We make and inspect large glass code discs for shaft encoders, and our partner laboratories want to inspect them on site. We need a vintage-style photoelectric gantry positioning machine with an operator's console, for technicians used to knobs, counters and rack panels.

1. Two machines a year, at about $80,000 each to build.
2. The work is a chromed glass disc, 270 mm across and 3 mm thick, with a 20 mm bore. Disc and fixtures may weigh 5 kg.
3. It must detect pattern edges photoelectrically at any angle and any radius from 25 to 130 mm without re-clamping. The operator must see the same spot by eye.
4. It reports each edge's radius in steps of 2 µm or finer and its angle in steps of 15 arc seconds or finer. It must find an edge again within 5 µm radially.
5. Powered moves reach 25 mm/s and 30°/s.
6. Floor space is 3.2 × 1.4 m, console and leads included. Total mass is at most 2,000 kg. Laboratory floors are not flat.
7. The site gives 115 V single phase, of which we allow 250 W, clean compressed air at 6 bar, and filtered-air and exhaust lines in 76 mm bore hose.
8. A seated operator sees cycle, radius and angle counts together and can preset them. Instruments sit on EIA-310 panels, 482.6 mm wide.
9. The writing surface is at least 950 × 350 mm and carries 300 N. A person leaning on its front edge with 600 N must not tip the console.
10. A stop control cuts drive power until someone deliberately restarts. Nothing may drift if power or air fails.
11. Changing the lamp must not disturb the optics, and no lead may fit the wrong socket.
12. The maker is a general machine builder with sawing, welding, laser cutting, folding, turning, milling, grinding and gear cutting. Foundries, moulders, joiners, platers and electronics assemblers are within reach.

## Design

**Radius and angle, or x and y**

The result wanted is a radius and an angle. A cross-slide could compute both, but to cover a 130 mm radius all round it needs two driven axes of 260 mm, each good to micrometres. A rotary table on one slide needs only the radius as travel and reads both results directly. I take the table.

The slide carries the table under a head that stands still on the bridge. The head's sideways place and its focus are set once per job, so I leave both to the hand. That saves two motors, amplifiers and encoders, which the $80,000 aim needs.

**Floating 69 kg in micrometre steps**

The carriage and table weigh about 69 kg. On a plain slide with a friction of 0.15, breakaway is 69 × 9.81 × 0.15 = 102 N, and it would stick and jump between 1 µm steps. The site has compressed air, so a granite block floats on a granite plate.

Its four lands add up to 12,544 mm². With 5 kg of work they need 74 × 9.81 / 12,544 = 0.058 MPa, or 0.58 bar, from a 3 bar supply. Each land is fed through a sapphire jewel of 0.08 mm bore. If the air fails, the block settles 8 µm and sits.

The plate is bought lapped, 1,720 × 1,010 × 290 mm and 1,280 kg. Buying flatness is cheaper at two a year than casting and scraping a bed. Three pads carry it, so an uneven floor cannot twist it. The single pad takes about half of 1,520 kg, 7.5 kN, in the middle of a 790 mm cross beam. That is 1.48 kN m on 32.5 cm³ of 60 × 100 × 4 tube, or 46 MPa.

A ground steel rail left of the block guides it between opposed air pads, each loaded with 110 N and 174 mm apart along the rail. The lead screw pushes 50 mm off the table's axis, near which the mass centre lies. At 150 N that gives 7.5 N m, or 43 N at the pads.

The screw is M14 × 2 with a second, sprung nut against backlash. With a friction of 0.15, 50 N of thrust and 82 N of spring load, it needs about 0.25 N m; the gear motor gives 0.3. At 25 mm/s it turns at 750 rpm of the motor's 1,100. A peak of 150 N needs about 0.4 N m, which is right at the amplifier's 2.7 A limit, so that peak has no reserve. The firmware must hold the acceleration near 0.7 m/s², which takes about 50 N.

The nut pushes through a 1 mm spring-steel flexure with two strips 1.5 mm wide. They see 150 / 3 = 50 MPa of direct stress and bend easily up and sideways, so a wobbling screw hardly steers the block.

The screw's two ball bearings are preloaded by making the inner spacer 0.1 mm thinner than the outer shim. The lock nut's 4 N m, about 2 kN, then passes through the spacer's 72 mm² at 28 MPa instead of through the balls. The spacer must be ground to each pair of bearings.

**A table that measures itself**

Two taper roller bearings carry the spindle. A 2:1 spur pair and a 90:1 worm drive it. At 30°/s the motor turns at 900 rpm of 2,000. For 5 N m, with the worm at about 43 % efficiency, it gives 5 / (180 × 0.43) = 0.065 N m against 0.15 rated; 12 N m takes 0.155 against 0.25 peak.

Gear errors do not reach the reading, since a glass ring of 32,768 lines sits on the wheel itself. Two opposed heads read it, and their mean cancels eccentricity. The table's face is ground last, while it turns in its own bearings.

The housing is sand-cast iron with 1.5° of draft. Milled from solid, its 196 mm well alone would make over 10 kg of chips. It is the only casting that needs a pattern. Worm block and saddle are milled from stock iron.

**Seeing and sensing the same line**

Light from below would have to pass the table and the granite, so the head reads by reflection, which chrome suits. A 50 W lamp lights a 0.1 mm slit, and a 10× objective shrinks it to a 10 µm line on the disc. Two swinging mirrors sweep that line.

One half-silvered cube sends light to the photocell, another to a crosshair eyepiece. The cell gets at most 1/8 of the slit's light and the eye 1/16. That is the price of both seeing one spot.

At an aperture of 0.21 the depth of focus is about 0.55 / 0.21² = 12 µm. A 0.5 mm pitch focus screw gives that in 9° of handwheel, which fingers can do. Two 25 mm columns in bronze bushes 113 mm long guide the head. The bushes are potted while they sit on the columns, so they need no matched boring. The head's weight takes out the screw's backlash.

Welded side frames, clamped in T-slots, carry two 70 × 90 × 4 beams. Saddle and head weigh about 30 kg. If one beam took it all over 1,380 mm, it would sag 0.055 mm, steadily, and focusing removes that. The saddle slides on oiled steel ways and is locked during a run. A micrometer stop returns it to the table's axis. The frames are sawn tube and laser-cut plate, which need no tooling.

**A console that stays upright**

At 1 µm, 156 mm of radius needs six digits, and so do 131,072 angle counts, four to each line of the ring. Three six-decade counters, a name panel, meters and controls fill 22 rack units. In one bay the top would stand over 1.7 m high. Two bays of 11 units, leaning 16°, keep everything before a seated operator.

The desk puts a load 387 mm in front of the front feet: 600 N makes 232 N m. Frame, panels and desk, about 100 kg, give roughly 170 N m. Two solid steel bars at the back of the plinth, 58 kg together, add 222 N m.

As floors are not flat, the console stands on four M10 levelling feet, which hold its plinth 8 mm clear. Each can come out 15 mm further and still keep 12 mm of thread. The rear pair screws into the steel bars, the front pair into posts welded to the front of the kick rail. Behind that rail, 70 mm further back, the front feet would leave about 280 against 274 N m, which is no margin.

**Leads, assembly, service**

The machine's leads leave the moving parts in slack loops, pass a cleat at the plate's back edge and run along the floor to six console sockets with 12, 4, 2, 8, 6 and 5 pins. The count alone is not enough: the 12-way plug's holes would also take the 4 pins, and the 6-way plug's the 2. So each pair is ordered with its own keyway. The head's two spigots take the site's 76 mm hose.

The stand is levelled first, then the granite goes on. The carriage is floated and the screw clocked parallel to the rail. Table and head are built on the bench. The bridge is dowelled once its ways are parallel. The lamp sits on the head's rear cover, which slides out on two rods and leaves the optics bench alone.

**Check against the brief**

- Cost: not costed; quotes and shop hours have yet to be added up against the $80,000. The bought plate, two hand axes, stock tube and single pattern serve it.
- Disc and 5 kg: met. The table is 316 mm across, and with the 5 kg the lands need 0.58 bar from a 3 bar supply.
- Radius 25 to 130 mm, any angle: met. Travel between the limit switches covers 0 to 156 mm; the clamp screw hides the inner 15 mm. Edge detection and the view by eye are to be tested.
- Steps: met by the encoders, 1 µm and 9.9 arc seconds.
- Return within 5 µm: to be tested.
- Speeds: to be tested. The motors are fast enough, but the firmware that closes both loops is still to be written.
- Floor space: met, about 2,840 × 1,150 mm.
- Uneven floor: provided for, by the machine's levelling screws and the console's levelling feet. The feet give 15 mm and the screws about 5 mm up or down; the sites' floors are still to be checked against that.
- Mass: met by estimate, about 1,800 kg. The plate's 1,280 kg is known, and the other 520 kg could grow to 720.
- Power: to be tested. 8.3 A at 24 V plus 4 W of logic, at 85 % efficiency, is about 240 W with both drives at their limit; supplies below 81 % would pass 250 W, so better ones must be ordered or the drives' joint current capped. The supplies take 115 V, the regulator 6 bar and the spigots 76 mm hose.
- Counts and presets: provided in hardware; their working is to be tested with the firmware. The panels are 482.6 mm wide, as asked.
- Desk: met at 1,070 × 397 mm. 300 N on one front corner puts about 70 MPa in its arm, and a 600 N lean there 140, against a yield of 235.
- Tipping: met by estimate, about 390 against 232 N m.
- Stop: met. A latching button drops a contactor that only the start key closes again.
- Drift: to be tested. Screw and worm lock themselves and there is no brake; the worm's 4.8° lead leaves little margin under vibration. If the table creeps, its motor needs a brake that closes without power.
- Lamp: met. It reaches 59 mm into the head and the cover's rods 70 mm, so they guide it until it is out.
- Plugs: between machine and console, to be tested with the bought keyways. Missed inside the console, where the two servo boards are alike and their leads could be swapped, and in the amplifier case, where the two angle heads' leads could be. Before release those leads must get plugs that fit only their own sockets, on the servo boards, the sequencer and the encoder board. For that, each lead's cores have to be counted and each port given its own number of ways or its own coding. The model still lacks these plugs.

One trade-off stays. With the head on the table's axis, the disc still reaches under the head at the loading end, with about 17 mm of its rim under the lower face of the objective's barrel. The gap there is 15 mm in focus, so the disc is lifted 3 mm off its arbor and drawn forward. To keep the glass from under the barrel altogether, the saddle can first be slid aside, up to 162 mm off the axis; the micrometer stop brings it back.

design.py (build123d, millimetres) builds the pieces and their assembly, and ends with product, the parts list, where each made piece names the folder of its shop programs. Its other words: bodies: what moves as one, the first standing still; joins: how the copies of a body hold; joints: a tree, each at 0 in the pose drawn; after: joints that move first; holds_by: the pair that keeps a setting, or hand, or load; stops: copies that meet at the end of a range; couples: gears, screws, belts and cables; followers: pushed along until they touch; springs: their two ends; cables: drawn only; order: each copy with the way it comes from, and how far; show: about six seconds of the product at work; comes_out: pulls right out; carries: the load of its use; yearly: how many are made in a year; spec: the ratings, loads, sizes and flows of such a product; drives: what moves each axis; tools: tool points with their payload; tolerances: datums, sizes and fits that matter, by piece. Part 1 of 6:

FILE: design.py
"""Photoelectric polar positioning machine for encoder discs: granite plate, bridge, rotary table and two-bay console."""
import math
from collections import namedtuple
from contextlib import contextmanager

from build123d import *


# A box is named by its spans ((x0, x1), (y0, y1), (z0, z1)), a turned piece by its half section [(r, z, chamfer), ...].
Tube = namedtuple("Tube", "w h wall length start end", defaults=(0, 0))  # start, end: mitres in degrees
CENTRE = [(0, 0)]
CUT = Mode.SUBTRACT
ON_END = (Align.CENTER, Align.CENTER, Align.MIN)
HANGING = (Align.CENTER, Align.CENTER, Align.MAX)
TUBE_CORNER = 1.5  # outside radius of steel tube, in walls
LEAD_IN = 0.5
RIM_BREAK = 0.3  # on the ends of legs and plinth tubes and the end panels' flanges
DRILL_POINT = 118
PITCH = {3: 0.5, 4: 0.7, 5: 0.8, 6: 1, 8: 1.25, 10: 1.5, 12: 1.75, 14: 2, 20: 2.5}  # ISO 261
CLEARANCE = {3: 3.4, 4: 4.5, 5: 5.5, 6: 6.6, 8: 9, 10: 11}  # ISO 273
COUNTERBORE = {3: 6.5, 4: 8, 5: 10, 6: 11, 8: 15}
CAP_HEAD = {3: (5.5, 2.5), 4: (7, 3), 5: (8.5, 4), 6: (10, 5), 8: (13, 6), 10: (16, 8)}  # ISO 4762: head, key
PAN_HEAD = {3: (5.6, 2.4), 4: (8, 3.1), 4.2: (8, 3.5), 5: (9.5, 3.7)}  # ISO 7045: across, high
HEXAGON = {3: (5.5, 2, 2.4), 4: (7, 2.8, 3.2), 6: (10, 4, 5.2), 8: (13, 5.3, 6.8), 10: (16, 6.4, 8.4), 20: (30, 12.5, 18)}  # flats, head, nut
TAPPING_PILOT = 3.3
PLUNGER, PLUNGER_BALL, PLUNGER_OUT = (8, 16), 4.5, 0.8  # spring plunger: thread, length; its ball stands 1.5 out when free
M3_GRIP, M4_GRIP, M6_GRIP, M8_GRIP = 2.5, 8, 10, 22  # metal left under a counterbored head


def sin(degrees):
    return math.sin(math.radians(degrees))


def cos(degrees):
    return math.cos(math.radians(degrees))


def tan(degrees):
    return math.tan(math.radians(degrees))


def about(middle, size):
    return middle - size / 2, middle + size / 2


def mid(span):
    return (span[0] + span[1]) / 2


def size(span):
    return span[1] - span[0]


def grid(us, vs):
    return [(u, v) for u in us for v in vs]


def bolt_circle(d, count, first=0, centre=(0, 0)):
    return [(centre[0] + d / 2 * cos(first + 360 * k / count), centre[1] + d / 2 * sin(first + 360 * k / count)) for k in range(count)]


def facing(points, way, across):
    return [Plane(point, x_dir=across, z_dir=way).location for point in points]


def top(z, points=CENTRE):
    return facing([(x, y, z) for x, y in points], (0, 0, 1), (1, 0, 0))


def under(z, points=CENTRE):
    return facing([(x, y, z) for x, y in points], (0, 0, -1), (1, 0, 0))


def front(y, points=CENTRE):
    return facing([(x, y, z) for x, z in points], (0, -1, 0), (1, 0, 0))


def back(y, points=CENTRE):
    return facing([(x, y, z) for x, z in points], (0, 1, 0), (-1, 0, 0))


def left(x, points=CENTRE):
    return facing([(x, y, z) for y, z in points], (-1, 0, 0), (0, -1, 0))


def right(x, points=CENTRE):
    return facing([(x, y, z) for y, z in points], (1, 0, 0), (0, 1, 0))


def shifted(points, *origins):
    return [(u + du, v + dv) for du, dv in origins for u, v in points]


# ---------------------------------------------------------------- Stand
STAND_X, STAND_Y = 812, 455  # outer corners of the legs
LEG_W, LEG_H, LEG_WALL, LEG_Z = 140, 80, 10, (53, 636)
INSIDE_X, INSIDE_Y = STAND_X - LEG_WALL, STAND_Y - LEG_WALL
RAIL_TOP = 595
LONG_RAIL = Tube(50, 150, 4, 2 * INSIDE_X)
END_RAIL = Tube(50, 150, 4, 2 * (INSIDE_Y - LONG_RAIL.w))
CROSS_BEAM = Tube(60, 100, 4, END_RAIL.length)
SUPPORT_X, SUPPORT_Y, SUPPORT_D, SUPPORT_T = 480, 260, 44, 10  # three-point support
SUPPORTS = [(-SUPPORT_X, -SUPPORT_Y), (-SUPPORT_X, SUPPORT_Y), (SUPPORT_X, 0)]
SOLE = (LEG_W - LEG_WALL, LEG_H - LEG_WALL, 20)
FOOT_X, FOOT_Y = INSIDE_X - SOLE[0] / 2, INSIDE_Y - SOLE[1] / 2
BRACE_LEAN, BRACE_X, BRACE_Z = 37, 724, LEG_Z[0] + SOLE[2]
KNEE_BRACE = Tube(70, 50, 3, (RAIL_TOP - LONG_RAIL.h - BRACE_Z) / cos(BRACE_LEAN), -BRACE_LEAN, -BRACE_LEAN)
FOOT_PAD = (about(0, 168), about(0, 84), (0, 20))
PAD_SEAT_D, PAD_SEAT_DEPTH = 36, 3

# ---------------------------------------------------------------- Granite plate
PLATE_TOP = 895
PLATE_LEDGE = (about(0, 1720), about(0, 1010), (-142, 0))
PLATE_BODY = (about(0, 1560), about(0, 880), (RAIL_TOP + SUPPORT_T - PLATE_TOP, PLATE_LEDGE[2][0]))
PLATE_EDGE = 6
SLOT_Y, BOND = 408, 0.1
SLOT_GROUT = 1.5  # elastic grout at each side lets the bars grow with heat; it is drawn as a gap
SLOT_BAR = (PLATE_LEDGE[0], about(0, 50), (-45, 0))
SLOT_THROAT, SLOT_NECK, SLOT_WIDTH, SLOT_DEPTH = 12, 11, 19, 19  # DIN 650, size 12
T_NUT, T_NUT_STEP = 18, 7  # DIN 508

AIR_BRACKET, AIR_BRACKET_AT = (about(0, 90), about(0, 130), (0, 10)), (300, 420)
REGULATOR_DROP = -40
REGULATOR_SCREWS = grid(about(0, 60), [0])

# ---------------------------------------------------------------- Side frames and bridge
FRAME_X, FRAME_FOOT_Y, FRAME_LEAN, FRAME_TOP = 690, 479, 24.5, 1351
FRAME_W, FRAME_DEPTH, FRAME_WALL, FRAME_PLATE = 60, 80, 4, 10
FACED_PLATE = 9.5  # feet, seats and pads are ground flat and level after welding
FRAME_FOOT = PLATE_TOP + FACED_PLATE
HEAD_RAIL_DEPTH, FOOT_RAIL_Z = 100, 960
HEAD_RAIL_Z = FRAME_TOP - HEAD_RAIL_DEPTH / 2
STRUT_WIDTH = FRAME_DEPTH / cos(FRAME_LEAN)
STRUT_INSIDE = FRAME_FOOT_Y - STRUT_WIDTH
FRAME_STRUT = Tube(FRAME_DEPTH, FRAME_W, FRAME_WALL, (FRAME_TOP - FRAME_FOOT) / cos(FRAME_LEAN), -FRAME_LEAN, -FRAME_LEAN)
FRAME_HEAD_RAIL = Tube(HEAD_RAIL_DEPTH, FRAME_W, FRAME_WALL, 2 * (STRUT_INSIDE - (HEAD_RAIL_Z - FRAME_FOOT) * tan(FRAME_LEAN)), FRAME_LEAN, -FRAME_LEAN)
FRAME_FOOT_RAIL = Tube(FRAME_DEPTH, FRAME_W, FRAME_WALL, 2 * (STRUT_INSIDE - (FOOT_RAIL_Z - FRAME_FOOT) * tan(FRAME_LEAN)), FRAME_LEAN, -FRAME_LEAN)
FRAME_POST = Tube(FRAME_DEPTH, FRAME_W, FRAME_WALL, FRAME_TOP - HEAD_RAIL_DEPTH - FOOT_RAIL_Z - FRAME_DEPTH / 2)
FOOT_PLATE = [(-35, -76), (35, -76), (150, -8), (150, 72), (-150, 72), (-150, -8)]  # about the T-slot
FOOT_BOLTS = grid(about(0, 176), [0])
FOOT_WASHER = (10.5, 30, 2.5)  # ISO 7093
GUSSET, GUSSET_Y = [(0, 0), (110, 0), (110, 4), (3, 252), (0, 252)], 347
FRAME_CAP = (about(0, FRAME_W), about(0, 552), (0, 6))
BEAM_Y = 184
BRIDGE_PAD = (about(0, 56), about(0, 152), (0, FACED_PLATE))
BRIDGE_BOLTS = grid([0], about(0, 116))
BRIDGE_DOWEL, BRIDGE_DOWEL_HOLE = [(19, 62)], 5.98  # reamed through pad and seat when the ways have been set parallel
SEAT_Z = FRAME_TOP + FRAME_CAP[2][1]
BEAM_Z = SEAT_Z + 2 * FACED_PLATE
BRIDGE_BEAM, BEAM_CAP_T = Tube(70, 90, 4, 1430), 3
WAY_X, WAY_EDGE, WAY_W, WAY_T = (-650, 330), 141, 70, 10
WAY_TOP = BEAM_Z + BRIDGE_BEAM.h + WAY_T
WAY = (WAY_X, about(0, WAY_W), (-WAY_T, 0))
WAY_Y = WAY_EDGE + WAY_W / 2
WAY_LIP_W, WAY_LIP_T = 7, 9.7  # ground from both sides for the keepers
SCALE_BAR, SCALE_BAR_Y, SCALE_POST_H = ((-636, 130), about(0, 20), (0, 35)), -197, 22
SCALE_POSTS = grid((-622, 116), [0])
SCALE_POST = [(3.3, 0), (9, 0, 0.5), (9, SCALE_POST_H, 0.5), (3.3, SCALE_POST_H)]
RULE, RULE_X, RULE_Z = (about(0, 466), about(0, 20), (0, 1.5)), -348, 25
RULE_SCREWS = grid(about(0, 452), [0])
RULE_STEP, RULE_TICKS, TICK_W, TICK_DEPTH, TICK_LENGTHS = 5, 89, 0.3, 0.3, (9, 5)
RULE_MARKS = [RULE_STEP * (k - RULE_TICKS // 2) for k in range(RULE_TICKS)]
SCALE_GRIP = 10

# ---------------------------------------------------------------- Slide: from the table's axis, on the plate's face
TABLE_X, TABLE_Y, SLIDE_RANGE = -65, -195, (-5, 165)
LIFT_FILM, PAD_FILM = 0.008, 0.005  # at 3 bar, with 69 kg on the block and 110 N on each pad
LANDS, LAND_H = grid((66, 46), (42, 70)), 0.5  # a lapped land round each orifice, sized to the weight on its corner
BLOCK = ((-160, 180), (-125, 80), (LIFT_FILM + LAND_H, 130))
BLOCK_PLATE, BLOCK_PLATE_AT = (about(0, 243), about(0, 52), (0, 1)), (4, 79)
GALLERY_X, GALLERY_Z, GALLERY_D = (-100, 120), 24, 4.2
ORIFICES = grid(GALLERY_X, (-85, 40))
ORIFICE_D, ORIFICE_H, ORIFICE_Z = 10, 8, LIFT_FILM + 0.02  # bonded over a shim, which leaves a pocket too shallow to hammer
JEWEL, JEWEL_SEAT, JEWEL_FEED = (0.08, 2, 1), 2.1, 1  # jewel: bore, outside, thick
LIFT_ORIFICE = [(JEWEL_SEAT / 2, 0), (ORIFICE_D / 2 - 0.03, 0), (ORIFICE_D / 2 - 0.03, ORIFICE_H, 0.5), (2, ORIFICE_H), (2, 2.5), (JEWEL_FEED / 2, 1.6),
                (JEWEL_FEED / 2, JEWEL[2]), (JEWEL_SEAT / 2, JEWEL[2])]
GUIDE_X = -199  # guide, shoe, stops and linear scale lie left of the block
GUIDE_RAIL = (about(GUIDE_X, 32), (-88, 358), (0, 35))
GUIDE_SCREWS = grid([GUIDE_X], (-50, 135, 320))
RAIL_CHASE = (about(GUIDE_X + 9.5, 6), GUIDE_RAIL[1], (0, 4))  # for the front limit switch's lead
GUIDE_SHOE = (about(GUIDE_X, 78), (-60, 170), (4, 62))
SHOE_CHANNEL = (about(GUIDE_X, 60), GUIDE_SHOE[1], (4, 35.5))  # its roof keeps the pads from turning
SHOE_SCREWS, SHOE_GRIP = grid((-35, 45), [50]), 30
PAD_PLACES, PAD_T, PAD_PORT = grid((-32, 142), [22.5]), 13, (3, 4)  # port: thread, depth
GUIDE_PAD = (about(0, 50), about(0, 25), (0, PAD_T))
PAD_INLET = right(GUIDE_PAD[0][1], [(0, PAD_T / 2)])[0]
PAD_BARB, BARB_BORE = [(0, -3), (1.5, -3, 0.3), (1.5, 0), (1, 0), (1, 5), (1.3, 5), (0.9, 7), (0, 7)], 1.2
PAD_SOCKET, PAD_SCREW = (5.1, 3), (5, 12)
PAD_BALL_Z = PAD_T - PAD_SOCKET[1] - PAD_SOCKET[0] / 2 / tan(DRILL_POINT / 2) + PAD_SCREW[0] / 2 / sin(DRILL_POINT / 2)
PAD_TUBES, PAD_TUBE_D, PAD_TUBE_WAY, DISTRIBUTOR_AT = grid(about(GUIDE_X, size(GUIDE_RAIL[0]) + PAD_T), [88]), 3.2, 8, (GUIDE_X, 52)
PRESSURE_SWITCH, PRESSURE_AT = (16, 30), (-236, 52)  # behind the hand valve
BUFFER_D, BUFFER_H = 12, 10
STOP_BLOCK = (about(0, 56), about(0, 13), (0, 22))
STOP_SCREWS, BUFFER_AT, LIMIT_AT = grid(about(0, 16), [0]), (20, 13), (-20, 13)  # both buffers stand on the lead screw's side
STOP_Y = (GUIDE_SHOE[1][0] + SLIDE_RANGE[0] - BUFFER_H, GUIDE_SHOE[1][1] + SLIDE_RANGE[1] + BUFFER_H)
STOP_PLACES = top(GUIDE_RAIL[2][1], [(GUIDE_X, y + middle) for y, middle in zip(STOP_Y, STOP_BLOCK[1])])
LIMIT_BODY, LIMIT_THREAD, LIMIT_STROKE, LIMIT_TRAVEL = (-20, 6), (8, 1), 4, 6  # stroke: until the shoe meets the buffer
LINEAR_SCALE = ((-268, -246), (-28, 232), (0, 20))
LINEAR_SCALE_SCREWS = grid([mid(LINEAR_SCALE[0])], (-20, 224))
LINEAR_READER = ((-268, GUIDE_SHOE[0][0]), (-5, 35), (20.5, 52))
READER_SCREWS = grid((10, 29), [45])
OUTRIGGER = ((-313, -168), (-121, 70), (62, 82))
OUTRIGGER_SCREWS = grid(about(GUIDE_X, 36), (-10, 16))
APRON, APRON_AT = (about(0, 140), about(0, 24), (0, 2)), (-243, 70)
APRON_SCREWS = grid(about(0, 116), [2])
CASE_AT = (-243, -73)
AMPLIFIER_CASE = Tube(140, 100, 3, 105)
CASE_FLOOR_T, CASE_LID_T, CASE_SPIGOT = 13, 4, 3
CASE_INSIDE = [about(0, side - 2 * AMPLIFIER_CASE.wall - 0.6) for side in AMPLIFIER_CASE[:2]]
CASE_SCREWS, CASE_TIE, CASE_BOARD = grid(about(0, 110), [-8]), (-34, -22), (0, 16)
CASE_LEAD, CASE_GLANDS = (55, -10), grid((-40, 40), [70])
LID_RECESS = CASE_LID_T - AMPLIFIER_CASE.wall
TIE_POST_H, TIE_THREAD = AMPLIFIER_CASE.length - CASE_SPIGOT + LID_RECESS - 0.4, (6, 15)
TIE_POST = [(0, -10), (3, -10, 0.7), (3, -2), (2.2, -2), (2.2, 0), (8, 0, 0.5), (8, TIE_POST_H, 0.5), (0, TIE_POST_H)]
SCREW_X, SCREW_Z, SCREW_D, SCREW_LEAD, SCREW_REACH = -50, 103, 14, 2, 214
SCREW_AXIS = [(SCREW_X, SCREW_Z)]
SCREW_POCKET = (18, 168)
SLIDE_NUT = (about(0, 36), (27, 48), about(0, 26))  # from the screw's axis at the block's back
PRELOAD_NUT = (SLIDE_NUT[0], (15.2, 24.2), (-12, SLIDE_NUT[2][1]))  # springs press it 60 to 82 N from the slide nut, as its thread falls
NUT_SPRING, SPRING_POCKET, SPRING_PLACES = (0.9, 6, 11), (6.5, 12), grid(about(0, 25), [0])  # spring: wire, outside, turns
SPRING_FITTED = SLIDE_NUT[1][0] - PRELOAD_NUT[1][1] + SPRING_POCKET[1]
NUT_GUIDES, NUT_GUIDE = grid(about(0, 25), [8.5]), (4, 12)  # shoulder screws on which it floats
FLEXURE_T = 1
FLEXURE = (about(0, 60), (1, SLIDE_NUT[1][1]), (0, FLEXURE_T))
FLEXURE_WINDOW = (about(0, 57), (14, 36), FLEXURE[2])  # leaves two thin strips, which push and pull but give up and sideways
FLEXURE_Z = SLIDE_NUT[2][0] - FLEXURE_T
FLEXURE_ANCHOR = (about(0, 60), (0, 14), (-41, FLEXURE_Z))
ANCHOR_SCREWS, FLEXURE_ROOT, FLEXURE_TIP = grid(about(0, 42), [-31]), grid(about(0, 24), [7]), grid(about(0, 24), [42])
DRIVE_Y = 299
THRUST_BLOCK = (about(0, 44), (0.5, 56), (-32, 22))  # from the first outer ring's face, which stands proud for the retainer
SCREW_BEARING = (10, 15.1, 26, 8)  # 6000: bore, inner ring, outside, width
BEARING_SHIM = (22, 25.7, 0.5)  # parts the outer rings
BEARING_SPACER = (10.2, 14, 0.4)  # the lock nut clamps the inner rings solid on it; ground to suit its bearings and shim for a preload of 100 N
BEARING_DRAW = (BEARING_SHIM[2] - BEARING_SPACER[2]) / 2  # the preload draws each inner ring so far into its outer ring
SCREW_BEARING_Y, THRUST_THROAT, SCREW_SEAT, SCREW_JOURNAL = (0, SCREW_BEARING[3] + BEARING_SHIM[2]), 22, 26, 10.004  # H7 and k5
RETAINER_T = 2
COUPLING, COUPLING_Y, COUPLING_ACCESS = (8, 18, 25), 34, 12
LEAD_SCREW = [(0, -SCREW_REACH), (SCREW_D / 2, -SCREW_REACH, 1.4), (SCREW_D / 2, -7), (5.5, -7), (5.5, -3), (SCREW_D / 2, -3), (SCREW_D / 2, 0, 0.3), (SCREW_JOURNAL / 2, 0),
              (SCREW_JOURNAL / 2, 14.5), (4.4, 14.5), (4.4, 16), (5, 16), (5, 22, 0.6), (4, 22), (4, 44, 0.5), (0, 44)]
LEAD_THREAD, SCREW_LOCK_THREAD = (SCREW_D, SCREW_LEAD, -SCREW_REACH, -7), (10, 0.75, 16, 22)
MOTOR_FLANGE = (about(0, 44), about(0, 44), (0, 6))
FLANGE_SCREWS = grid(about(0, 33), about(0, 33))
SLIDE_MOTOR, SLIDE_MOTOR_BOSS, SLIDE_MOTOR_SHAFT = (36, 110), (22, 2.5), (8, 17)
SHAFT_ROOT, SHAFT_FLAT = 12, 0.5
SLIDE_MOTOR_SCREWS = bolt_circle(31, 4)
DRIVE_FOOT, DRIVE_POST_Y, DRIVE_FOOT_GRIP, DRIVE_POST_THREAD = (about(0, 92), (-66, 28), (0, 12)), 16, 3.5, (8, 16)
DRIVE_FOOT_SCREWS = [(33, 3), (-33, -50)]
DRIVE_POST_H = SCREW_Z + THRUST_BLOCK[2][0] - DRIVE_FOOT[2][1]
DRIVE_POST = [(0, 0), (12.5, 0, 0.5), (12.5, DRIVE_POST_H, 0.5), (3.9, DRIVE_POST_H),
              (3.9, DRIVE_POST_H + 3), (5, DRIVE_POST_H + 3), (5, DRIVE_POST_H + 11, 1), (0, DRIVE_POST_H + 11)]
CLEAT, CLEAT_CAP_T, CLEAT_AT = (about(0, 150), about(0, 20), (0, 10)), 5, (40, 470)
CLEAT_SCREWS, CLEAT_WAYS, CLEAT_GROOVE = grid(about(0, 130), [0]), range(-49, 50, 14), (5, 3.6)  # the cap squeezes each lead by a tenth

# ---------------------------------------------------------------- Rotary table: from its axis, on the block's top
HOUSING_D, HOUSING_H, HOUSING_BACK, DRAFT = 250, 72, 82, 1.5
HOUSING_FLANGE = ((-40, 180), (-126, 72), (0, 22))
HOUSING_CORNER = ((-132, -10), (-127, 72), (0, HOUSING_H))
HOUSING_ROUND, CAST_FILLET = 8, 3
WELL_D, WELL_FLOOR, HUB_D, HUB_TOP, HUB_THROAT = 196, 8, 80, 51, 52
READER_FLOOR, SOCKET_ROOM = (150, 11), (62, 13)  # across, high
GREASE_SHIELD = [(READER_FLOOR[0] / 2 + BOND, WELL_FLOOR), (77, WELL_FLOOR), (77, 38.5), (READER_FLOOR[0] / 2 + BOND, 38.5)]  # keeps the encoder dry, inside the wheel's skirt
SHIELD_LEAD, HUB_FELT = 222, (60, 78, 7)  # the lead hole's angle; the felt keeps the bearings' grease in
LIP_D, LIP_TOP = 206, 76  # labyrinth
HOLD_SLOTS, HOLD_HOLES, HOLD_SLOT_W = grid([167], (-86, 42)), grid([-114], (-108, 56)), CLEARANCE[8]
FRONT_PLUG, NIPPLE_AT, VALVE_AT, READER_LEAD = (-98, 35), (-20, 12), (166, 60), (-60, 24)
SPOT_FACE, READER_LEAD_D = 3, 9.5
PLUG_SEAT, NIPPLE_SEAT = front(HOUSING_CORNER[1][0] + SPOT_FACE, [FRONT_PLUG])[0], right(HOUSING_FLANGE[0][1] - SPOT_FACE, [NIPPLE_AT])[0]
RACE = (22, 25.7)  # radii of the cup's raceway
TAPER_BEARING = (30, 55, 17, 13)  # 32006: bore, outside, width, width of the cup
CUP_SEATS, CUP_BORE, SPINDLE_JOURNAL = (31, 37), 54.96, 30.02  # P7 and n5
CUP_FLOOR = CUP_SEATS[0] - TAPER_BEARING[3]
CUP_SPACER = [(23, 0, 0.3), (27.4, 0, 0.3), (27.4, size(CUP_SEATS), 0.3), (23, size(CUP_SEATS), 0.3)]
FLANGE_D, FLANGE_Z, PILOT_D = 130, (58, 77), 42
PILOT_FIT = 0.01  # the pilots are ground
SPINDLE_NUT = (30, 45, 9)  # the size of KM 6
SPINDLE_THREAD = (30, 1.5, 4, 13)
SPINDLE = [(0, 4), (15, 4, 1.2), (15, 13), (13.8, 13), (13.8, 16), (SPINDLE_JOURNAL / 2, 16), (SPINDLE_JOURNAL / 2, 54), (19, 54), (19, FLANGE_Z[0]), (FLANGE_D / 2 - 0.02, FLANGE_Z[0], 0.5),
           (FLANGE_D / 2 - 0.02, FLANGE_Z[1], 0.5), ((PILOT_D - PILOT_FIT) / 2, FLANGE_Z[1]), ((PILOT_D - PILOT_FIT) / 2, 85, 0.5), (0, 85)]
WHEEL_SCREWS, PLATEN_SCREWS, TOP_SCREWS = bolt_circle(110, 4), bolt_circle(80, 4, 45), bolt_circle(150, 3, 15)
WHEEL_GRIP, TOP_GRIP, WORM_BLOCK_GRIP = 8, 8, 30
PLATEN_Z, TABLE_D, TABLE_FACE = (73, 98), 316, 113
PLATEN = [(PILOT_D / 2, FLANGE_Z[1], 0.5), (LIP_D / 2 + 1, FLANGE_Z[1]), (LIP_D / 2 + 1, PLATEN_Z[0]), (HOUSING_D / 2, PLATEN_Z[0], 1),
          (HOUSING_D / 2, PLATEN_Z[1], 0.5), (PILOT_D / 2, PLATEN_Z[1], 0.5)]
TOMMY_HOLES, TOMMY_FIRST, TOMMY_D, TOMMY_DEPTH, TOMMY_Z = 8, -27, 12, 16, 87
ARBOR_D, ARBOR_PRESS, TABLE_EDGE = 24, 0.04, 2
TABLE_TOP = [(ARBOR_D / 2, PLATEN_Z[1], 0.5), (TABLE_D / 2, PLATEN_Z[1], 1), (TABLE_D / 2, TABLE_FACE, TABLE_EDGE), (ARBOR_D / 2, TABLE_FACE, 0.5)]
SCALLOPS, SCALLOP = bolt_circle(272, 2, 45), (28, 5)  # for two fingers under the disc's rim
DISC, DISC_WASHER, DISC_SCREW = (20, 270, 3), (20.5, 30, 1), (8, 16, 30, 6)  # screw: DIN 653, thread, length, head across and high
ARBOR_STEP, ARBOR_END = TABLE_FACE - 1, TABLE_FACE + DISC[2] - 0.3
CENTRE_ARBOR = [(DISC_SCREW[0] / 2, 91), ((PILOT_D - PILOT_FIT) / 2, 91, 0.5), ((PILOT_D - PILOT_FIT) / 2, PLATEN_Z[1]), ((ARBOR_D + ARBOR_PRESS) / 2, PLATEN_Z[1]), ((ARBOR_D + ARBOR_PRESS) / 2, ARBOR_STEP, 0.5),
                ((DISC[0] - PILOT_FIT) / 2, ARBOR_STEP), ((DISC[0] - PILOT_FIT) / 2, ARBOR_END, 0.5), (DISC_SCREW[0] / 2, ARBOR_END)]
PRESSURE_ANGLE = 20
WORM_MODULE, WHEEL_TEETH, WORM_D, WORM_Z, WORM_BACKLASH = 2, 90, 24, 50, 0.15
LEAD_ANGLE = math.degrees(math.asin(WORM_MODULE / WORM_D))
WORM_LEAD = math.pi * WORM_MODULE / cos(LEAD_ANGLE)
WHEEL_R = WHEEL_TEETH * WORM_MODULE / cos(LEAD_ANGLE) / 2
WHEEL_FACE = about(WORM_Z, 16)
CODE_RING, RING_SEAT, WHEEL_SKIRT = (100, 140, 3), (70.03, 39.5), (78, 81, 34)  # seat: radius, rim; skirt: radii, edge
WORM_WHEEL = [(45, WHEEL_FACE[0], 0.5), (RING_SEAT[0], WHEEL_FACE[0]), RING_SEAT, (WHEEL_SKIRT[0], RING_SEAT[1]), WHEEL_SKIRT[::2], WHEEL_SKIRT[1:], (WHEEL_SKIRT[1], WHEEL_FACE[0]),
              (WHEEL_R + WORM_MODULE, WHEEL_FACE[0]), (WHEEL_R + WORM_MODULE, WHEEL_FACE[1]), (72, WHEEL_FACE[1]), (72, 63, 0.5),
              (FLANGE_D / 2, 63, 0.5), (FLANGE_D / 2, WHEEL_FACE[1]), (45, WHEEL_FACE[1], 0.5)]  # helical teeth without a throat
WORM_SINK = 0.2  # a spring plunger on the far bearing swings the worm this far into the thinned teeth, where both flanks bear
WORM_AXIS = [(WHEEL_R + WORM_D / 2 - WORM_SINK, WORM_Z)]
WORM_BLOCK = ((-78, 100), (HOUSING_BACK, 132), (0, HOUSING_H))
WORM_BLOCK_SCREWS = grid(about(0, 136), [12]) + grid(about(0, 136), [26])
WORM_BEARING, WORM_JOURNAL = (15, 20.4, 32, 9), 15.011  # 6002 on m5, sliding in H7
WORM_WINDOW = (about(0, 96), about(WORM_Z, 20), 14)
WORM_SPRING, WORM_SPRING_FITTED = (3, 31.6, 4), 20  # wire, outside, turns; it preloads the bearings with 180 N
SWING_SEAT, GEAR_CASE_SPIGOT = (32.6, 32.03, 29.5), (31.98, 3)  # the far bearing's seat: long, wide, deep
WORM_NIPPLE = back(WORM_BLOCK[1][1], [(0, WORM_Z)])
WORM_SHOULDERS = (WORM_BLOCK[0][0] + WORM_SPRING_FITTED + WORM_BEARING[3], WORM_BLOCK[0][1] - GEAR_CASE_SPIGOT[1] - WORM_BEARING[3])
WORM_PLUNGER = [(WORM_SHOULDERS[0] - WORM_BEARING[3] / 2, WORM_Z)]
WORM_THREAD, WORM_TIP, WORM_ROOT = about(0, 40), WORM_D / 2 + WORM_MODULE, WORM_D / 2 - 1.2 * WORM_MODULE
WORM = [(0, -57), (WORM_JOURNAL / 2, -57, 0.5), (WORM_JOURNAL / 2, WORM_SHOULDERS[0]), (9, WORM_SHOULDERS[0]), (9, WORM_THREAD[0]),
        (WORM_TIP, WORM_THREAD[0], 2), (WORM_TIP, WORM_THREAD[1], 2), (9, WORM_THREAD[1]), (9, WORM_SHOULDERS[1]),
        (WORM_JOURNAL / 2, WORM_SHOULDERS[1]), (WORM_JOURNAL / 2, 105, 0.5), (4.99, 105), (4.99, 121, 0.5), (0, 121)]
WORM_CAP = ((HOUSING_BACK + 1, 132), (20, HOUSING_H), (0, 3))
WORM_CAP_SCREWS, GEAR_CASE_SCREWS = [(89, 66), (122, 36)], [(124, 31), (108, 21)]
GEAR_MODULE, PINION_TEETH, GEAR_TEETH, GEAR_BACKLASH, MOTOR_BEARING = 1, 20, 40, 0.1, 54  # bearing: the motor's angle about the worm
GEAR_X, GEAR_FACE, GEAR_LENGTH, GEAR_PIN_Z = 105, 7, 15, 11
GEAR_CENTRES = GEAR_MODULE * (PINION_TEETH + GEAR_TEETH) / 2 + 0.2
MOTOR_AXIS = bolt_circle(2 * GEAR_CENTRES, 1, MOTOR_BEARING, WORM_AXIS[0])
SPUR_GEAR = [(5, 0, 0.3), (GEAR_TEETH / 2 + 1, 0), (GEAR_TEETH / 2 + 1, GEAR_FACE), (10, GEAR_FACE), (10, GEAR_LENGTH, 0.5), (5, GEAR_LENGTH)]
PINION = [(3, 0), (PINION_TEETH / 2 + 1, 0), (PINION_TEETH / 2 + 1, GEAR_FACE), (8, GEAR_FACE), (8, GEAR_LENGTH, 0.5), (3, GEAR_LENGTH, 0.3)]
GEAR_CASE = ((WORM_BLOCK[0][1], 122), (76, 146), (14, 95))
GEAR_CASE_FLOOR, GEAR_ROOM, PINION_ROOM, GEAR_CASE_THROAT, GEAR_CASE_ROUND = 4, 46, 27, 26, 8
GEAR_PIN_WAY = (GEAR_X + GEAR_PIN_Z, WORM_Z)
MOTOR_PLATE = ((GEAR_CASE[0][1], 128), GEAR_CASE[1], GEAR_CASE[2])
MOTOR_PLATE_SCREWS = [(83, 87), (138, 22), (84, 22)]
MOTOR_PLATE_DOWELS, DOWEL_SLIP = [(93, 86), (138, 36)], 3.02
TABLE_MOTOR, TABLE_MOTOR_BOSS, TABLE_MOTOR_SHAFT = (68, 46), (16, 2.5), (6, 22)
TABLE_MOTOR_SCREWS = bolt_circle(36, 4, 45)
ANGLE_READER = ((-72, -46), about(0, 32), (READER_FLOOR[1], 38.5))
READER_PLACES = [Rot(0, 0, turn) for turn in (0, 180)]  # the mean of two opposed heads is free of the ring's eccentricity
ANGLE_READER_SCREWS, READER_PEGS, READER_PEG = grid([mid(ANGLE_READER[0])], about(0, 20)), grid(about(mid(ANGLE_READER[0]), 16), [0]), 3
FLOOR_SCREWS, FLOOR_PEGS = ([(side * x, y) for side in (1, -1) for x, y in points] for points in (ANGLE_READER_SCREWS, READER_PEGS))
INSERT_DEPTH = 20  # inserts in the granite
BLOCK_INSERTS = [(8, top(BLOCK[2][1], HOLD_SLOTS + HOLD_HOLES), INSERT_DEPTH), (6, left(BLOCK[0][0], SHOE_SCREWS), INSERT_DEPTH),
                 (6, back(BLOCK[1][1], shifted(ANCHOR_SCREWS, *SCREW_AXIS)), INSERT_DEPTH), (5, back(BLOCK[1][1], grid(GALLERY_X, [GALLERY_Z])), 6)]
PLATE_INSERTS = [(8, shifted(GUIDE_SCREWS + shifted(DRIVE_FOOT_SCREWS, (SCREW_X, DRIVE_Y + DRIVE_POST_Y)), (TABLE_X, TABLE_Y))),
                 (4, shifted(LINEAR_SCALE_SCREWS, (TABLE_X, TABLE_Y))), (6, shifted(CLEAT_SCREWS, CLEAT_AT))]

# ---------------------------------------------------------------- Saddle: from the head's axis in x, the bridge's middle in y, on the ways
HEAD_X, HEAD_Y, HEAD_Z = -162, -40, 1193
TRAVERSE_RANGE, FOCUS_RANGE, FOCUS_PITCH = (-65, 115), (-3, 7), 0.5
FOCUS_SHARP = 3  # the slit is sharp on a 3 mm disc
SADDLE = ((-270, 140), about(0, 320), (0, 8))
KEEL_PLAY, KEEPER_PLAY = 0.5, 0.2
SADDLE_KEEL = (SADDLE[0], (-WAY_EDGE, WAY_EDGE - KEEL_PLAY), (-17, 0))
KEEL_PLUNGERS = grid((-225, 60), [-5.5])  # they press the keel on the front way, which alone guides it
OIL_HOLES, OIL_HOLE_D = grid((-185, 50), about(0, 302)), 3
TOOLING_HOLES, TOOLING_D = grid((-68, 96), (-70, 110)) + [(-190, -100), (-190, 124)], 5.5
KEEPER, KEEPER_SCREWS = (about(0, 24), about(0, 294), (-8, 0)), grid([0], about(0, 256))
KEEPER_PLACES, KEEPER_Z = grid(about(mid(SADDLE[0]), size(SADDLE[0]) - size(KEEPER[0])), [0]), -WAY_LIP_T - KEEPER_PLAY
SADDLE_T = SADDLE[2][1] - SADDLE_KEEL[2][0]
SADDLE_WINDOW, DUCT_HOLE = ((-240, -90), (-70, 110)), 104
COLUMN_X, COLUMN_Y, COLUMN_D = about(0, 192), -75, 25  # y from the optical axis
FOCUS_AXIS = [(0, HEAD_Y + COLUMN_Y)]
BUSH_PLACES, BUSH_SEAT, BUSH_TOP, BUSH_LOCK_Z = grid(COLUMN_X, [HEAD_Y + COLUMN_Y]), 32, 48, 40
BUSH_END, BUSH_POTTING = -65, 0.15
GUIDE_BUSH = [(COLUMN_D / 2, BUSH_END, 0.5), (BUSH_SEAT / 2 - BUSH_POTTING, BUSH_END, 0.8), (BUSH_SEAT / 2 - BUSH_POTTING, SADDLE[2][1]), (25, SADDLE[2][1]), (25, BUSH_TOP, 1), (COLUMN_D / 2, BUSH_TOP, 0.5)]
TRAVERSE_LOCK = (-152, -131)
CLAMP_STRAP = (about(0, 20), (-16, 42), (-27, SADDLE_KEEL[2][0]))  # from the clamp screw, which draws its toe up under the front way's lip
STRAP_TOE = (CLAMP_STRAP[0], (CLAMP_STRAP[1][0], -10.5), (CLAMP_STRAP[2][1], -WAY_LIP_T))
STRAP_NECK, STRAP_NECK_T, STRAP_RELIEF, STRAP_HEEL = (10, 26), 2, 0.5, [(0, 34)]
CLAMP_THREAD = (8, 1, -29, -14)
CLAMP_SCREW = [(0, -29), (4, -29, 0.7), (4, -14), (3.3, -14), (3.3, -12), (4, -12), (4, SADDLE[2][1]), (7, SADDLE[2][1]), (7, 58), (10, 58, 1), (10, 70, 1), (0, 70)]
LOCK_THREAD, LOCK_TURNS, LOCK_TIP = (8, 1, 0.5, 16), 13, (4, 5)  # a brass tip spares the column
LOCK_SCREW = [(0, 0.5), (4, 0.5, 0.7), (4, 16), (3.3, 16), (3.3, 18), (5, 18), (5, 28), (10, 28, 1), (10, 40, 1), (0, 40)]  # presses the column the way that the head's weight does
WAY_STOPS = grid((HEAD_X + SADDLE[0][0] + TRAVERSE_RANGE[0] - CAP_HEAD[6][0] / 2, HEAD_X + SADDLE[0][1] + TRAVERSE_RANGE[1] + CAP_HEAD[6][0] / 2), [WAY_Y - 153])
STOP_AXIS, STOP_BRACKET = [(SCALE_BAR_Y, 11)], ((125, SADDLE[0][1]), (-208, -137), (2, 20))  # a micrometer stop against the right scale post sets the head over the table's axis
STOP_BRACKET_SCREWS = grid([mid(STOP_BRACKET[0])], (-154, -144))
MICROMETER_STEM, MICROMETER_TIP, MICROMETER_PITCH, MICROMETER_RANGE = 10, 28, 0.5, 25
MICROMETER_SLEEVE = [(3.2, -32), (6, -32), (6, 0), (MICROMETER_STEM / 2, 0), (MICROMETER_STEM / 2, 15, 0.3), (3.2, 15)]
MICROMETER_THIMBLE = [(0, -65), (7.5, -65, 1), (7.5, -33), (6.5, -28), (6.05, -28), (6.05, -58), (3.175, -58), (3.175, MICROMETER_TIP, 0.3), (0, MICROMETER_TIP)]
CENTRE_SETTING = SCALE_POSTS[1][0] - SCALE_POST[1][0] - TABLE_X - STOP_BRACKET[0][0] - MICROMETER_TIP
SLEEVE_TOP, SLEEVE_THREAD = 81, (16, 1.5, -7, 5)
FOCUS_SLEEVE = [(5, -7), (8, -7, 1), (8, 5), (6.9, 5), (6.9, SADDLE[2][1]), (11, SADDLE[2][1]), (11, SLEEVE_TOP, 0.5), (5, SLEEVE_TOP, 0.3)]
THRUST_BEARING, THRUST_WASHER = (10, 24, 9), 2.5  # 51100
DIAL_Z, DIAL_H, DIAL_PIN_Z = SLEEVE_TOP + THRUST_BEARING[2], 20, 13
FOCUS_DIAL = [(5, 0, 0.3), (11, 0, 0.3), (11, DIAL_H, 0.3), (5, DIAL_H)]
HANDWHEEL_Z, HANDWHEEL_H, HANDWHEEL_PIN_Z, CRANK_R, CRANK_ANGLE = DIAL_Z + DIAL_H, 36, 8, 42, 55
HANDWHEEL = [(5, 0, 0.3), (11, 0, 0.5), (11, 16), (24, 16), (27, 22), (50, 22, 4), (50, HANDWHEEL_H, 3), (35, HANDWHEEL_H), (30, 30), (5, 30)]
CRANK_HANDLE = [(0, -9), (3, -9, 0.7), (3, -2), (2.2, -2), (2.2, 0), (6, 0), (8.5, 32), (8.5, 43), (7, 47), (4, 49), (0, 49)]
FOCUS_THREAD = (10, FOCUS_PITCH, -43, -15)
FOCUS_SCREW = [(0, -43), (5, -43, 0.5), (5, -15), (4.5, -15), (4.5, -13), (6.5, -13), (6.5, -7.25), (4.98, -7.25), (4.98, 139, 0.5), (0, 139)]
GEAR_PIN_HOLE, FOCUS_PIN_HOLE, FOCUS_PIN = 2.98, 3.98, (4.008, 20)  # m6 pins in holes from undersize dowel reamers
HANDWHEEL_RIM = HANDWHEEL_H - HANDWHEEL[4][1]
FOCUS_PINS = (DIAL_Z + DIAL_PIN_Z, HANDWHEEL_Z + HANDWHEEL_PIN_Z)
READER_X = -223  # the magnifier's place on the saddle
STAND_T, STAND_OUTLINE = 24, [(-150, 8), (-100, 8), (-100, 58), (-115, 77), (-168, 77), (-168, 45)]
STAND_SCREWS = grid([0], (-128, -110))
INDEX_BLOCK = (about(0, 50), (-184, -168), (45, 77))
INDEX_SCREWS = grid(about(0, 12), [52])
ROD_POST_Y, ROD_Z, ROD_D, ROD_Y = -155, 16, 5, (-262, -95)
ROD_POST = [(0, -12), (3.97, -12, 0.5), (3.97, -1.5), (3.7, -1.5), (3.7, 0), (12, 0), (12, 6), (10, 8), (10, 26, 1), (0, 26)]
ROD_CLAMP, POST_SOCKET, POST_SCREW = (4, 10), (8, 14), (ROD_POST_Y, INDEX_BLOCK[2][1] - 7)
MAGNIFIER = (about(0, 68), (-66, 8.5), (0, 10))  # from the rod's axis
MAGNIFIER_GLASS, MAGNIFIER_SHOULDER, GLASS_ROUND, GLASS_LEDGE = (about(0, 56), (-58, -12), (6, 10)), 10, 6, 2
SCALE_LAMP_AT = (-62, 5)

# ---------------------------------------------------------------- Head: from the optical axis, under the base's flange
HEAD_CASE = Tube(240, 100, 8, 155)
HEAD_BASE = (about(0, HEAD_CASE.w), (-95, 45), (0, 10))
HEAD_NOSE = (about(0, 170), (-72, 45), (-26, 0))
HEAD_CASE_Y = (HEAD_BASE[1][1] - HEAD_CASE.h, HEAD_BASE[1][1])
HEAD_CASE_Z = (HEAD_BASE[2][1], HEAD_BASE[2][1] + HEAD_CASE.length)
HEAD_SCREWS = grid(about(0, 230.5), (-40, 30))
HEAD_LID_T, LID_TONGUE = 10, (about(0, 60), (-93, -50))
HEAD_POST = (about(0, 48), about(0, 40), (0, 120))
POST_SPIGOT, POST_RECESS = (17.98, 3), (18, 3.5)
COLUMN_BLOCK, COLUMN_SOCKET = (HEAD_POST[0], HEAD_POST[1], (0, 48)), 33
COLUMN_Z = HEAD_BASE[2][1] + HEAD_POST[2][1] + COLUMN_BLOCK[2][1] - COLUMN_SOCKET
CIRCLIP = (23.9, 31, 1.2)  # DIN 471, 25
CLIP_Z = WAY_TOP + BUSH_TOP - FOCUS_RANGE[0] - HEAD_Z - COLUMN_Z
COLUMN_R, COLUMN_H, COLUMN_THREAD = COLUMN_D / 2 - 0.02, 274, (10, 18)
GUIDE_COLUMN = [(0, 0), (COLUMN_R, 0, 1), (COLUMN_R, CLIP_Z - 0.1), (CIRCLIP[0] / 2, CLIP_Z - 0.1), (CIRCLIP[0] / 2, CLIP_Z + CIRCLIP[2]),
                (COLUMN_R, CLIP_Z + CIRCLIP[2]), (COLUMN_R, COLUMN_H, 1), (0, COLUMN_H)]
FOCUS_NUT_H = WAY_TOP + SADDLE_KEEL[2][0] - FOCUS_RANGE[1] - HEAD_Z - HEAD_CASE_Z[1] - HEAD_LID_T
FOCUS_NUT = [(0, 0), (12, 0, 0.5), (12, FOCUS_NUT_H, 0.5), (0, FOCUS_NUT_H)]
FOCUS_NUT_SCREWS, FOCUS_NUT_DEPTH = grid(about(0, 13), [0]), 27
SPIGOT_HOLE, SPIGOT_D, SPIGOT_H, SIDE_SPIGOT = 70, 76, 28, (-10, 108)
DUCT_SPIGOT = [(32, -6), (SPIGOT_HOLE / 2 - 0.2, -6, 0.5), (SPIGOT_HOLE / 2 - 0.2, 0), (SPIGOT_D / 2, 0), (SPIGOT_D / 2, SPIGOT_H, 1), (32, SPIGOT_H, 1)]  # 3-inch duct
PORT_Z, PORT_THREAD, PORT_H = 110, (24, 1.5, -8, -3), 40
VIEWER_THREAD = (14, 1, -8, 0)
VIEWING_PORT = [(6.5, -8), (12, -8, 1), (12, -3), (10.9, -3), (10.9, 0), (33, 0), (33, 14, 1), (28, 14), (28, PORT_H, 2), (7, PORT_H), (7, PORT_H - 10), (6.5, PORT_H - 10)]

PORT_EYEPIECE = [(0, -64), (4, -64), (4, -65), (6, -65, 0.5), (6, -8), (7, -8, 0.5), (7, 0), (14, 0), (14, 4, 1), (2.5, 4), (2.5, 1), (0, 1)]
FRONT_BOSS, FRONT_BOSS_SCREWS = (about(0, 70), (-92, HEAD_CASE_Y[0]), (50, 74)), grid(about(0, 44), [62])
HEAD_GLANDS, AIRFLOW_AT = grid([-96], (30, 52, 74)), (-10, 135)
HATCH, HATCH_ROUND = ((-72, 102), (HEAD_CASE_Z[0] - 20, 155)), 8  # lamp and optics bench come out at the back
HEAD_COVER, COVER_X = ((-86, 115), (4, 162), (0, 3)), (-79, 108)
COVER_SCREWS, COVER_RODS, COVER_ROD_D = grid(COVER_X, (25, 140)), grid(COVER_X, [110]), 6
COVER_ROD = [(0, -12), (2, -12, 0.5), (2, -2), (1.5, -2), (1.5, 0), (COVER_ROD_D / 2, 0), (COVER_ROD_D / 2, 70, 1), (0, 70)]  # carries the cover until the lamp is out
COVER_KNOB = [(2, 0), (4, 0), (4, 6), (8, 6, 0.4), (8, 9.5, 0.4), (2, 9.5)]  # DIN 466
OBJECTIVE_THREAD, OBJECTIVE_H, OBJECTIVE_SOCKET = (33, 1.5, 3, 21), 14, 24
RMS_THREAD, OBJECTIVE_SHOULDER, OBJECTIVE_ROOM = (20.32, 0.706, 0, 4.5), 16, 27  # ISO 8038; the focus lies 45 below the shoulder, the slit 200 of light path above it
OBJECTIVE_LENS = [(0, -24), (5.5, -24), (5.5, -25), (12.5, -25, 3), (12.5, 0), (RMS_THREAD[0] / 2, 0), (RMS_THREAD[0] / 2, RMS_THREAD[3], 0.5), (5, RMS_THREAD[3]), (5, 2), (0, 2)]
CONDENSER_LENS, CELL_LENS = (20, 2, 4.5), (6, 1.5, 1)  # across, edge, rise
OBJECTIVE_BARREL = [(OBJECTIVE_ROOM / 2, -OBJECTIVE_H), (38, -OBJECTIVE_H), (45, -3), (45, 0), (15.4, 0), (15.4, 3), (16.5, 3), (16.5, OBJECTIVE_THREAD[3], 1),
                    (RMS_THREAD[0] / 2, OBJECTIVE_THREAD[3]), (RMS_THREAD[0] / 2, OBJECTIVE_SHOULDER), (OBJECTIVE_ROOM / 2, OBJECTIVE_SHOULDER)]
OPTICS_BENCH = ((-70, 100), (26, 34), (HEAD_BASE[2][1], 124))
BENCH_GRIP, LENS_SEAT, LAMP_SOCKET_T, LAMP_PINS = 3.5, 2, 8, grid(about(0, 6.35), [0])
BENCH_SCREWS = grid((-50, 50), [mid(OPTICS_BENCH[1])])
LAMP_Z, LAMP_SCREWS, LAMP_BULB = 143, grid(about(0, 24), [0]), (12, 44, 30)  # bulb: across, long, from pin ends to filament
LAMP_SPACER = (3.2, 6, HEAD_CASE_Y[1] - LAMP_BULB[2])
CONDENSER_MOUNT, CONDENSER_BORE = (about(0, 32), (-16, 26), (92, 124)), 6
CONDENSER_SCREWS, SLIT, SLIT_Z = grid(about(0, 20), [108]), (16, 0.5, 0.1, 3), 119.5  # slit: disc across, thick, slit wide, long
SPLITTER = 10
SPLITTER_POCKET = (about(0, 20), (PORT_Z - SPLITTER / 2, PORT_Z + SPLITTER / 2 + 0.2), (-SPLITTER / 2, -CONDENSER_MOUNT[1][0]))
SCANNER_Z, SCANNER_HOLE, SCANNER_NUT, MIRROR_X, MIRROR = (76, 48), 6.2, (6, 10, 3.2), -39, (12, 12, 2)
MIRROR_BLOCK, MIRROR_ROOT = ((MIRROR_X - 30, MIRROR_X + 8), (-8, 26), (32, 92)), 6.5
MIRROR_BLOCK_SCREWS = grid([MIRROR_X - 22], (42, 82))
CELL_HOLDER, CELL_Z, CELL_BORE = ((SPLITTER / 2, 36), (-8, 26), (16, 32)), 24, 6.1
CELL_SCREWS, HEAD_BOARD = grid((15, 29), [CELL_Z]), (72, 70)
DUCT_D, DUCT_RIB, DUCT_PITCH, DUCT_WALL, DUCT_CUFF = 90, 4, 32, 1, 20
HOSE_CLAMP = (SPIGOT_D + 2 * DUCT_WALL, SPIGOT_D + 2 * DUCT_WALL + 1.6, 12)
UPPER_DUCT = [(0, 0, 203), (0, 0, 235), (-2, 10, 332), (28, 35, 396), (101, 56, 411), (238, 78, 385), (387, 103, 342), (526, 130, 334), (632, 160, 352), (711, 190, 426), (746, 205, 520), (754, 210, 590)]
LOWER_DUCT = [(148, -10, 108), (200, -12, 98), (285, -18, 58), (422, -17, -18), (555, 65, -125), (600, 190, -203), (562, 295, -240), (462, 420, -246), (382, 560, -246)]

# ---------------------------------------------------------------- Console: from the left bay's front left corner, under the plinth
CONSOLE_X, CONSOLE_Y, CONSOLE_LIFT = 886, -42, 8  # its feet lift the plinth off the floor
BAY_W, BAY_DEPTH, BAY_FLOOR, KNEE_TOP = 535, 425, 100, 790
SLOPE, SLOPE_LENGTH, ROOF_FALL = 16, 560, 26
STILE, STILE_WALL, SHEET = 25, 2, 1.5
RIDGE = (SLOPE_LENGTH * sin(SLOPE), KNEE_TOP + SLOPE_LENGTH * cos(SLOPE))
BAY_OUTLINE = [(0, BAY_FLOOR), (0, KNEE_TOP), RIDGE, (BAY_DEPTH, RIDGE[1] - (BAY_DEPTH - RIDGE[0]) * tan(ROOF_FALL)), (BAY_DEPTH, BAY_FLOOR)]
BAY_TURNS = [90, SLOPE, 90 + ROOF_FALL - SLOPE, 90 - ROOF_FALL, 90]
SET_BACK = [STILE / 2 * tan(turn / 2) for turn in BAY_TURNS]
FRONT_STILE, SLOPE_STILE, ROOF_STILE, REAR_STILE, FLOOR_STILE = [
    Tube(STILE, STILE, STILE_WALL, math.dist(BAY_OUTLINE[k], BAY_OUTLINE[k - 4]) - SET_BACK[k] - SET_BACK[k - 4], -BAY_TURNS[k] / 2, BAY_TURNS[k - 4] / 2) for k in range(5)]
BAY_TIE = Tube(STILE, STILE, STILE_WALL, BAY_W - 2 * STILE)
BAY_SILL = Tube(45, STILE, STILE_WALL, BAY_TIE.length)
KICK_Y = 5
KICK_RAIL = Tube(40, BAY_FLOOR, STILE_WALL, BAY_W)
PLINTH_RUNNER = Tube(40, BAY_FLOOR, STILE_WALL, BAY_DEPTH - KICK_Y - KICK_RAIL.w)
PLINTH_INSIDE = about(0, BAY_W - 2 * PLINTH_RUNNER.w)
PLINTH_BAR = (about(0, size(PLINTH_INSIDE) - 0.4), (BAY_DEPTH - 90, BAY_DEPTH), about(BAY_FLOOR / 2, 90))
PLINTH_BOLTS = grid([BAY_DEPTH - 20], about(BAY_FLOOR / 2, 40))
LEVEL_FOOT, LEVEL_X, LEVEL_TAP = (10, 30, 30, 10), 170, 32  # foot: thread, length, base across, height under the thread
LEVEL_POST = (about(0, 30), (KICK_Y - 30, KICK_Y), PLINTH_BAR[2])  # before the kick rail, so that a load on the desk can't tip the console
LEVEL_Y = (mid(LEVEL_POST[1]), BAY_DEPTH - 25)
DESK_TIE = Tube(75, STILE, STILE_WALL, BAY_TIE.length)
BAY_BOLTS, FRAME_HOLE = {2: [50], 3: [130, 990], 4: [350]}, 10.2  # along the roof, rear and floor stiles
SLEEVE_FLANGE = 1.5
CRUSH_SLEEVE = [(3.75, -STILE), (5, -STILE, 0.4), (5, 0), (7.5, 0), (7.5, SLEEVE_FLANGE, 0.3), (3.75, SLEEVE_FLANGE)]
BOLT_GRIP = STILE + SLEEVE_FLANGE
UNIT, RACK_W, RACK_HOLES, RACK_STEPS, PANEL_T, PANEL_GAP = 44.45, 482.6, about(0, 465.1), (6.35, 38.1), 3, 0.8  # EIA-310
RACK_UNITS, KNEE_UNITS = 11, 13
RACK_SCREWS = {1: (6.35, 38.1), 2: (6.35, 82.55), 3: (38.1, 95.25), 4: (38.1, 139.7), 7: (38.1, 127, 184.15, 273.05), 12: (20, 513.4)}
RACK_RAIL_W, RACK_RAIL_T, RACK_RECESS, RACK_START = 16, 5, 7, 45.5
RAIL_HOLE_X = RACK_HOLES[1] - (BAY_TIE.length - RACK_RAIL_W) / 2
KNEE_START = BAY_FLOOR + STILE + 2
END_PANEL_DEPTH, END_PANEL_LAP, BEND_R, CORNER_RELIEF = 20, 2, 1.5, (1, 3)
STUD_LENGTH, STUD_HEAD = 55, (about(0, 50), about(0, 20), (0, 1.5))
ROOF_PANEL = (about(0, BAY_W - 2), (28, 300), (0, SHEET))
STILE_LINES = about(0, BAY_W - STILE)
ROOF_SCREW_ROWS, REAR_SCREW_ROWS = (100, 260), (150, 650, 1150)
ROOF_SCREWS = grid(STILE_LINES, ROOF_SCREW_ROWS)
REAR_PANEL = (about(0, BAY_W - 2), (BAY_FLOOR, 1192), (0, SHEET))
REAR_SCREWS = grid(STILE_LINES, REAR_SCREW_ROWS)
VENT, VENTS = (120, 6), grid((-140, 0, 140), range(330, 421, 18))
FAN, FAN_Z, FAN_SCREWS = (120, 25, 116, 42), 1020, grid(about(0, 105), about(0, 105))
FAN_SLOTS, FAN_HOLE = range(-48, 49, 12), 4.4
INLET_AT, INLET_CUT, INLET_SCREWS = (-150, 230), (27.5, 47.5), grid(about(0, 40), [0])
INLET_POCKET, CONNECTOR_LENGTH = (about(0, 24), (-22, -6), (-14, 3)), 50  # IEC 60320 C13 and C14
SOCKET_PLACES, SOCKET_BACK, PLUG_LENGTH = grid(range(-125, 126, 50), [220]), 12, 40
SOCKET_WAYS, SOCKET_PINS = (12, 4, 2, 8, 6, 5), (9, 1)
CHASSIS_T = 4
CHASSIS_PLATE = (about(0, 448), (8, BAY_DEPTH - 8), (0, CHASSIS_T))
CHASSIS_SCREW_X, CHASSIS_INSET = about(0, 400), 4
CHASSIS_SCREWS = grid(CHASSIS_SCREW_X, about(BAY_DEPTH / 2, BAY_DEPTH - STILE - 2 * CHASSIS_INSET))
MAIN_SUPPLY, MAIN_SUPPLY_AT, MAIN_SUPPLY_SCREWS = (215, 115, 30), (-60, 110), grid(about(0, 150), about(0, 50))
LOGIC_SUPPLY, LOGIC_SUPPLY_AT, LOGIC_SUPPLY_SCREWS = (99, 82, 30), (0, 240), grid(about(0, 74), about(0, 62))
TERMINAL_STEP, TERMINAL_PITCH = 17, 9.5
CONTACTOR, CONTACTOR_AT, CONTACTOR_SCREWS = (45, 58, 57), (-150, 300), grid([0], about(0, 70))
FUSE_BLOCK, FUSE_BLOCK_AT, FUSE_BLOCK_SCREWS, FUSE_X = (60, 40, 25), (-130, 212), grid(about(0, 72), [0]), (-21, -7, 7, 21)
EARTH_AT, PANEL_EARTH_AT, TOOTHED_WASHER, EARTH_RING = (170, 350), (-205, 200), (4.3, 8, 0.5), (4.3, 8, 0.8)  # DIN 6798 A
FRAME_EARTH_AT, EARTH_STUD, EARTH_STUD_FLANGE = (STILE_LINES[1], 330), (4, 10), (5.5, 0.8)
SEQUENCER_BOARD, SEQUENCER_AT = (220, 140), (0, 130)
SEQUENCER_POSTS = grid([0], (-65, 0, 65))
SERVO_BOARD, SERVO_PLACES = (70, 50), grid((-100, 100), [290])
PHOTOCELL_BOARD, ENCODER_BOARD, SWITCH_BOARD, SWITCH_BOARD_AT = (80, 50), (80, 50), (70, 50), (-140, 66)
SEQUENCER_PORTS = {"limits": (-88, 62), "table": (-66, 62), "photocell": (-30, 62), "lamp": (22, 62), "slide": (46, 62), "encoders": (80, 62),
                   "counters": (-80, -62), "panel": (-32, -62), "pilots": (26, -62), "logic": (58, -62), "coil": (74, -62), "power": (90, -62)}
SERVO_PORTS = {"power": (14, -17), "command": (-12, -18), "motor": (0, 18)}
PHOTOCELL_PORTS = {"cells": (18, -18), "extra": (-18, -18), "out": (0, 18)}
ENCODER_PORTS = {"out": (-12, 19), "linear": (17, 19), "first head": (14, -19), "second head": (-16, -19)}
SWITCH_PORTS = {"knobs": (-6, 18), "toggles": (-6, -18), "bus": (28, 0)}
BOARD_T, BOARD_HOLE, BOARD_MARGIN, SPACER = 1.6, 3.2, 5, (3.2, 6, 6)
HEADER_H = 6  # where a lead enters its plug on a board
DESK_Z, DESK_T, DESK_DEPTH = 780, 18, 397
